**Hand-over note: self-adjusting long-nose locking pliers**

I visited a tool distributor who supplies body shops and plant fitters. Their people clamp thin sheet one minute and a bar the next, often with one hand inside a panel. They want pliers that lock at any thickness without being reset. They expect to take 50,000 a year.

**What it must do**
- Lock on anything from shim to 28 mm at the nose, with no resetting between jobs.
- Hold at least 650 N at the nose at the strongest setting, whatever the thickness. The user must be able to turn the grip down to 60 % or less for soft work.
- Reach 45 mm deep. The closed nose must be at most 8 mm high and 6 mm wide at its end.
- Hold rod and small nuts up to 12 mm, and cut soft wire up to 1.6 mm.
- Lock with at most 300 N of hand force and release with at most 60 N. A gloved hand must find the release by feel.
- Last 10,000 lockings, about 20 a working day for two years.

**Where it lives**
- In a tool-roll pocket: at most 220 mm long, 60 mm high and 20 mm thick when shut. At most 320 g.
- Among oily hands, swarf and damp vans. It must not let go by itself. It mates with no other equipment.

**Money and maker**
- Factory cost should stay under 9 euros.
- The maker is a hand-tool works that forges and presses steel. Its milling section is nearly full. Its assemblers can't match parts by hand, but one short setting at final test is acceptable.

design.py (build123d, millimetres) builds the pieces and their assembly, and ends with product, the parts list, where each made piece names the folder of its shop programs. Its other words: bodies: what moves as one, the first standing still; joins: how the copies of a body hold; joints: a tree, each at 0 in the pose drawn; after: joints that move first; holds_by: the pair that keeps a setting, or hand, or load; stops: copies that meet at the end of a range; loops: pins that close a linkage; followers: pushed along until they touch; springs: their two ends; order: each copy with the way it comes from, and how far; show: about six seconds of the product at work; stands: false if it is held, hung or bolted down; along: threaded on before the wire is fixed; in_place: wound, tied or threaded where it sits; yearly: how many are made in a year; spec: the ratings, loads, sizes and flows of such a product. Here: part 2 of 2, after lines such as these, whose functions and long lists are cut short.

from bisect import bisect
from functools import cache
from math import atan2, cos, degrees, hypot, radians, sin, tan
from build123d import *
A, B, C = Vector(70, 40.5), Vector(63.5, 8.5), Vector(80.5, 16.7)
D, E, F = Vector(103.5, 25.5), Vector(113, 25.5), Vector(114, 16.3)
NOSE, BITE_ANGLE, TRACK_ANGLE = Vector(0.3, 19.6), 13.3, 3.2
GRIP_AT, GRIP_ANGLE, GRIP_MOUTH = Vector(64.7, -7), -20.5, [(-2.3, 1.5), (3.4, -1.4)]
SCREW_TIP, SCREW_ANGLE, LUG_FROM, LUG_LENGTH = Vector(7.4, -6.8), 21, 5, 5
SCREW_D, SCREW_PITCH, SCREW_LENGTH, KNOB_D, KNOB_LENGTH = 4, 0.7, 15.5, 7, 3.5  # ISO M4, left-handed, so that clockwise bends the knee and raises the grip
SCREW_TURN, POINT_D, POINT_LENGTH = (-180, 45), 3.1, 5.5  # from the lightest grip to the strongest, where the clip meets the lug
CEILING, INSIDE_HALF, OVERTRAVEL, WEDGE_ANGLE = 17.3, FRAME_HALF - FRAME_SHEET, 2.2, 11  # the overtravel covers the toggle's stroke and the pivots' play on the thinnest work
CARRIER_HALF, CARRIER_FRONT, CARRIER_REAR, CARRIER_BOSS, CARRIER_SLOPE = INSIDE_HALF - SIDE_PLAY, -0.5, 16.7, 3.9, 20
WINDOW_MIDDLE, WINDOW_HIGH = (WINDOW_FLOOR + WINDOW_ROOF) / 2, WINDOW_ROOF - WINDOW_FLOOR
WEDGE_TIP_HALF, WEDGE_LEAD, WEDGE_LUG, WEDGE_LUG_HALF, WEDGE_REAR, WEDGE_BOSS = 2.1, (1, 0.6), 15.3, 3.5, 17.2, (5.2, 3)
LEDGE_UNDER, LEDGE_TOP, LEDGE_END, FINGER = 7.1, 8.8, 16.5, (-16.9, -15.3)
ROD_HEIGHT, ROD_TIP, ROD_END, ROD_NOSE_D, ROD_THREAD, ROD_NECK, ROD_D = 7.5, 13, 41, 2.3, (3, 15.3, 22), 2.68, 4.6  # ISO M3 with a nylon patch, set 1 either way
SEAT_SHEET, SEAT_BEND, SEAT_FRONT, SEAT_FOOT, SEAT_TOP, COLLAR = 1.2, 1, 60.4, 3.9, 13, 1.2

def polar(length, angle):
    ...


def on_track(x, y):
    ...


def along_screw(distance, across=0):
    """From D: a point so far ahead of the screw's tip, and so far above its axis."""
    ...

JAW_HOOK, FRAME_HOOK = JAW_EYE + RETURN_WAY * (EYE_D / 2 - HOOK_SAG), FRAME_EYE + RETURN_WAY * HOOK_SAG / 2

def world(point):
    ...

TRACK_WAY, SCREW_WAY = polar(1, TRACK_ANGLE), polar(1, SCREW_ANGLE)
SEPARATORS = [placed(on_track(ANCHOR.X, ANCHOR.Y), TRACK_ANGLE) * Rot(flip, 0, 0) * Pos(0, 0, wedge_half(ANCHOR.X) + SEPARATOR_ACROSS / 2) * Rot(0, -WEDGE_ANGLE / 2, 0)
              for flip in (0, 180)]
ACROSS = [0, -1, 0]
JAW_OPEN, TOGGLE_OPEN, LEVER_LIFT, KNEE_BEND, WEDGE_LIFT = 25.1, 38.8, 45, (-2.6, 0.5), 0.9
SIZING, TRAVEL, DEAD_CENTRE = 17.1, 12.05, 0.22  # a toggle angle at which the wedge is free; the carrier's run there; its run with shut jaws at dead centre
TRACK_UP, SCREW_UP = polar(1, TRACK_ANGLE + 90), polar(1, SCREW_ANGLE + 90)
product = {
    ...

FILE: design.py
    "joints": [
        {"name": "carrier", "type": "slide", "on": "frame", "moves": "carrier", "at": world(on_track(0, LEDGE_TOP)), "axis": world(TRACK_WAY),
         "range": [-OVERTRAVEL, TRAVEL], "after": {"toggle": SIZING, "knee": 0}},  # it runs 1.2 further on the thickest work before the wedge jams
        {"name": "toggle", "type": "hinge", "on": "carrier", "moves": "rear link", "at": world(E), "axis": ACROSS, "range": [0, TOGGLE_OPEN],
         "after": {"carrier": DEAD_CENTRE, "knee": 0}, "holds_by": "hand"},  # shut, the jaws' thrust holds it 3.7 degrees past centre on its stop
        {"name": "knee", "type": "hinge", "on": "rear link", "moves": "front link", "at": world(D), "axis": ACROSS, "range": list(KNEE_BEND),
         "after": {"toggle": 20, "carrier": 0, "pressure": SCREW_TURN[1]}, "holds_by": "load"},  # the thrust keeps it on the screw
        {"name": "handle", "type": "hinge", "on": "front link", "moves": "handle", "at": world(C), "axis": ACROSS},  # the loop bounds it to 96 degrees
        {"name": "jaw", "type": "hinge", "on": "frame", "moves": "jaw", "at": world(A), "axis": ACROSS, "range": [0, JAW_OPEN], "after": {"toggle": SIZING, "knee": 0}},
        {"name": "lever", "type": "hinge", "on": "handle", "moves": "lever", "at": world(F), "axis": ACROSS, "range": [0, LEVER_LIFT],
         "after": {"toggle": SIZING, "carrier": DEAD_CENTRE, "knee": 0}, "holds_by": "hand"},  # its heel opens the toggle, which snaps over at about 25 degrees of lift
        {"name": "pressure", "type": "screw", "on": "front link", "moves": "screw", "at": world(D + SCREW_TIP), "axis": world(SCREW_WAY), "pitch": -SCREW_PITCH,
         "range": list(SCREW_TURN), "after": {"toggle": 25, "carrier": 0, "knee": KNEE_BEND[0]},  # in use the knee follows it
         "holds_by": ["Screw spring-1", "Pressure screw-1"]},
        {"name": "tappet", "type": "slide", "on": "carrier", "moves": "tappet", "at": world(on_track(ROD_TIP, ROD_HEIGHT)), "axis": world(TRACK_WAY), "range": [0, WEDGE_LIFT]},
        {"name": "wedge", "type": "slide", "on": "carrier", "moves": "wedge", "at": world(on_track(0, WINDOW_MIDDLE)), "axis": world(TRACK_WAY), "range": [0, WEDGE_LIFT]},
        *[{"name": f"separator {k}", "type": "slide", "on": "carrier", "moves": f"separator {k}", "at": list(place.position), "axis": list(place.x_axis.direction)}
          for k, place in enumerate(SEPARATORS, 1)]],
    "loops": [{"between": ["handle", "jaw"], "at": world(B), "axis": ACROSS},
              *[{"between": ["frame", f"separator {k}"], "type": "slot", "at": list(place.position), "axis": world(TRACK_UP), "along": ACROSS}  # an eye slides along the anchor pin
                for k, place in enumerate(SEPARATORS, 1)]],
    "followers": [{"joint": "tappet", "between": ["Tappet-1", "Rear link-1"], "toward": -1},  # once the wedge has seated, it lies free between cam and rod
                  {"joint": "wedge", "between": ["Guide rod-1", "Tappet-1"], "toward": -1}],  # at 0 it jams and holds the carrier by friction
    "stops": [{"joint": "carrier", "at": -OVERTRAVEL, "between": ["Carrier-1", "Track-1"]}, {"joint": "carrier", "at": TRAVEL, "between": ["Moving jaw-1", "Fixed handle-1"]},
              {"joint": "toggle", "at": 0, "between": ["Moving handle-1", "Carrier-1"]}, {"joint": "toggle", "at": TOGGLE_OPEN, "between": ["Moving jaw-1", "Fixed handle-1"]},
              {"joint": "jaw", "at": 0, "between": ["Moving jaw-1", "Fixed jaw-1"]}, {"joint": "jaw", "at": JAW_OPEN, "between": ["Moving jaw-1", "Fixed handle-1"]},
              {"joint": "knee", "at": KNEE_BEND[0], "between": ["Front link-1", "Rear link-1"]}, {"joint": "knee", "at": KNEE_BEND[1], "between": ["Pressure screw-1", "Rear link-1"]},
              {"joint": "pressure", "at": SCREW_TURN[0], "between": ["Pressure screw-1", "Rear link-1"]}, {"joint": "pressure", "at": SCREW_TURN[1], "between": ["Screw clip-1", "Front link-1"]},
              {"joint": "lever", "at": 0, "between": ["Release lever-1", "Moving handle-1"]}, {"joint": "lever", "at": LEVER_LIFT, "between": ["Release lever-1", "Moving handle-1"]}],
    "springs": [{"copy": "Lock spring-1", "from": ["wedge", world(on_track(WEDGE_REAR, ROD_HEIGHT))], "to": ["frame", world(on_track(SEAT_FRONT, ROD_HEIGHT))]},
                {"copy": "Screw spring-1", "from": ["front link", world(D + along_screw(LUG_FROM + LUG_LENGTH))], "to": ["screw", world(D + along_screw(SCREW_LENGTH))]},
                {"copy": "Return spring-1", "from": ["jaw", world(JAW_HOOK)], "to": ["frame", world(FRAME_HOOK)]}],
    "order": [
        {"put": ["Fixed handle-1"]},
        {"put": ["Track-1", "Spring seat-1"], "from": world(-TRACK_UP), "travel": 20},
        {"put": ["Fixed jaw-1"], "from": world(-polar(1, BITE_ANGLE)), "travel": 20},
        {"put": ["Jaw pin-1"], "from": ACROSS, "travel": 15},  # these five are brazed, hardened and plated as one
        {"group": "lock", "steps": [{"put": ["Carrier-1"]},
                                    *[{"put": [f"Separator-{k}"], "from": list(-place.x_axis.direction), "travel": 30} for k, place in enumerate(SEPARATORS, 1)],
                                    {"put": ["Tappet-1"], "from": world(TRACK_WAY), "travel": 15},
                                    {"put": ["Floating wedge-1"], "from": world(TRACK_WAY), "travel": 30},
                                    {"put": ["Guide rod-1"], "from": world(TRACK_WAY), "travel": 15},  # set last, through the seat, with the pressure screw at its clip
                                    {"put": ["Rear link-1"], "from": world(-TRACK_UP), "travel": 20},
                                    {"put": ["Carrier rivet-1"], "from": ACROSS, "travel": 20}]},
        {"put": ["@lock"], "path": [world(TRACK_WAY * (LEDGE_END - CARRIER_FRONT + 0.5)), world(TRACK_UP * -25)]},
        {"put": ["Anchor pin-1"], "from": [0, 1, 0], "travel": 18},
        {"put": ["Lock spring-1"], "from": world(-TRACK_UP), "travel": 15},  # fed onto the rod, squeezed, and let go over the collar
        {"put": ["Moving jaw-1"], "from": world(-polar(1, BITE_ANGLE + 85)), "travel": 30},
        {"put": ["Jaw rivet-1"], "from": ACROSS, "travel": 15},
        {"put": ["Return spring-1"], "in_place": "opened"},  # slid onto the track's finger, stretched, and hooked into the jaw's eye
        {"group": "link", "steps": [{"put": ["Front link-1"]}, {"put": ["Screw spring-1"], "from": world(-SCREW_UP), "travel": 15},
                                    {"put": ["Pressure screw-1"], "from": world(-SCREW_WAY), "travel": 18},
                                    {"put": ["Screw clip-1"], "from": world(-SCREW_UP), "travel": 8}]},
        {"put": ["@link"], "from": world(-polar(1, 70)), "travel": 15},
        {"put": ["Knee rivet-1"], "from": ACROSS, "travel": 15},
        {"group": "handle", "steps": [{"put": ["Moving handle-1"]},
                                      {"group": "lever", "steps": [{"put": ["Release lever-1"]}, {"put": ["Lever grip-1"], "from": world(polar(1, GRIP_ANGLE)), "travel": 25}]},  # moulded in place
                                      {"put": ["@lever"], "from": [0, 0, 1], "travel": 15},
                                      {"put": ["Lever rivet-1"], "from": ACROSS, "travel": 18}]},
        {"put": ["@handle"], "from": [0, 0, -1], "travel": 25},
        {"put": ["Handle rivet-1", "Toggle rivet-1"], "from": ACROSS, "travel": 20}],
    "spec": {"size": [200, None, 51], "grams": 280,
             "work": [{"drive": "toggle", "by": "hand", "out": "jaw", "travel": 24}],
             "loads": [{"joint": "toggle", "newtons": 300}, {"joint": "lever", "newtons": 60},
                       {"on": "Fixed jaw-1", "newtons": 750, "way": world(polar(1, BITE_ANGLE + 90)), "at": world(NOSE + polar(3, BITE_ANGLE))},
                       {"on": "Moving jaw-1", "newtons": 750, "way": world(polar(1, BITE_ANGLE - 90)), "at": world(NOSE + polar(3, BITE_ANGLE))}]},
    "show": [{"move": {"knee": 0} | move, "seconds": seconds} for move, seconds in [
        ({"toggle": 5.5, "jaw": 0, "lever": 33}, 0.8),  # the lever prises the toggle over centre
        ({"toggle": 38, "carrier": 0, "lever": 0}, 1.1),  # the springs open the jaws
        ({"toggle": 26.5, "jaw": 11}, 0.6),  # the jaws meet the work
        ({"toggle": 1.2, "jaw": 11}, 1.1),  # the carrier runs back and jams, and the toggle locks
        ({"toggle": 6.8, "jaw": 11, "lever": 34}, 0.6),
        ({"toggle": 26.5, "jaw": 11, "lever": 0}, 0.8),
        ({"toggle": SIZING, "carrier": 0}, 0.6),
        ({"toggle": 0, "jaw": 0}, 0.5)]],  # locked shut
}
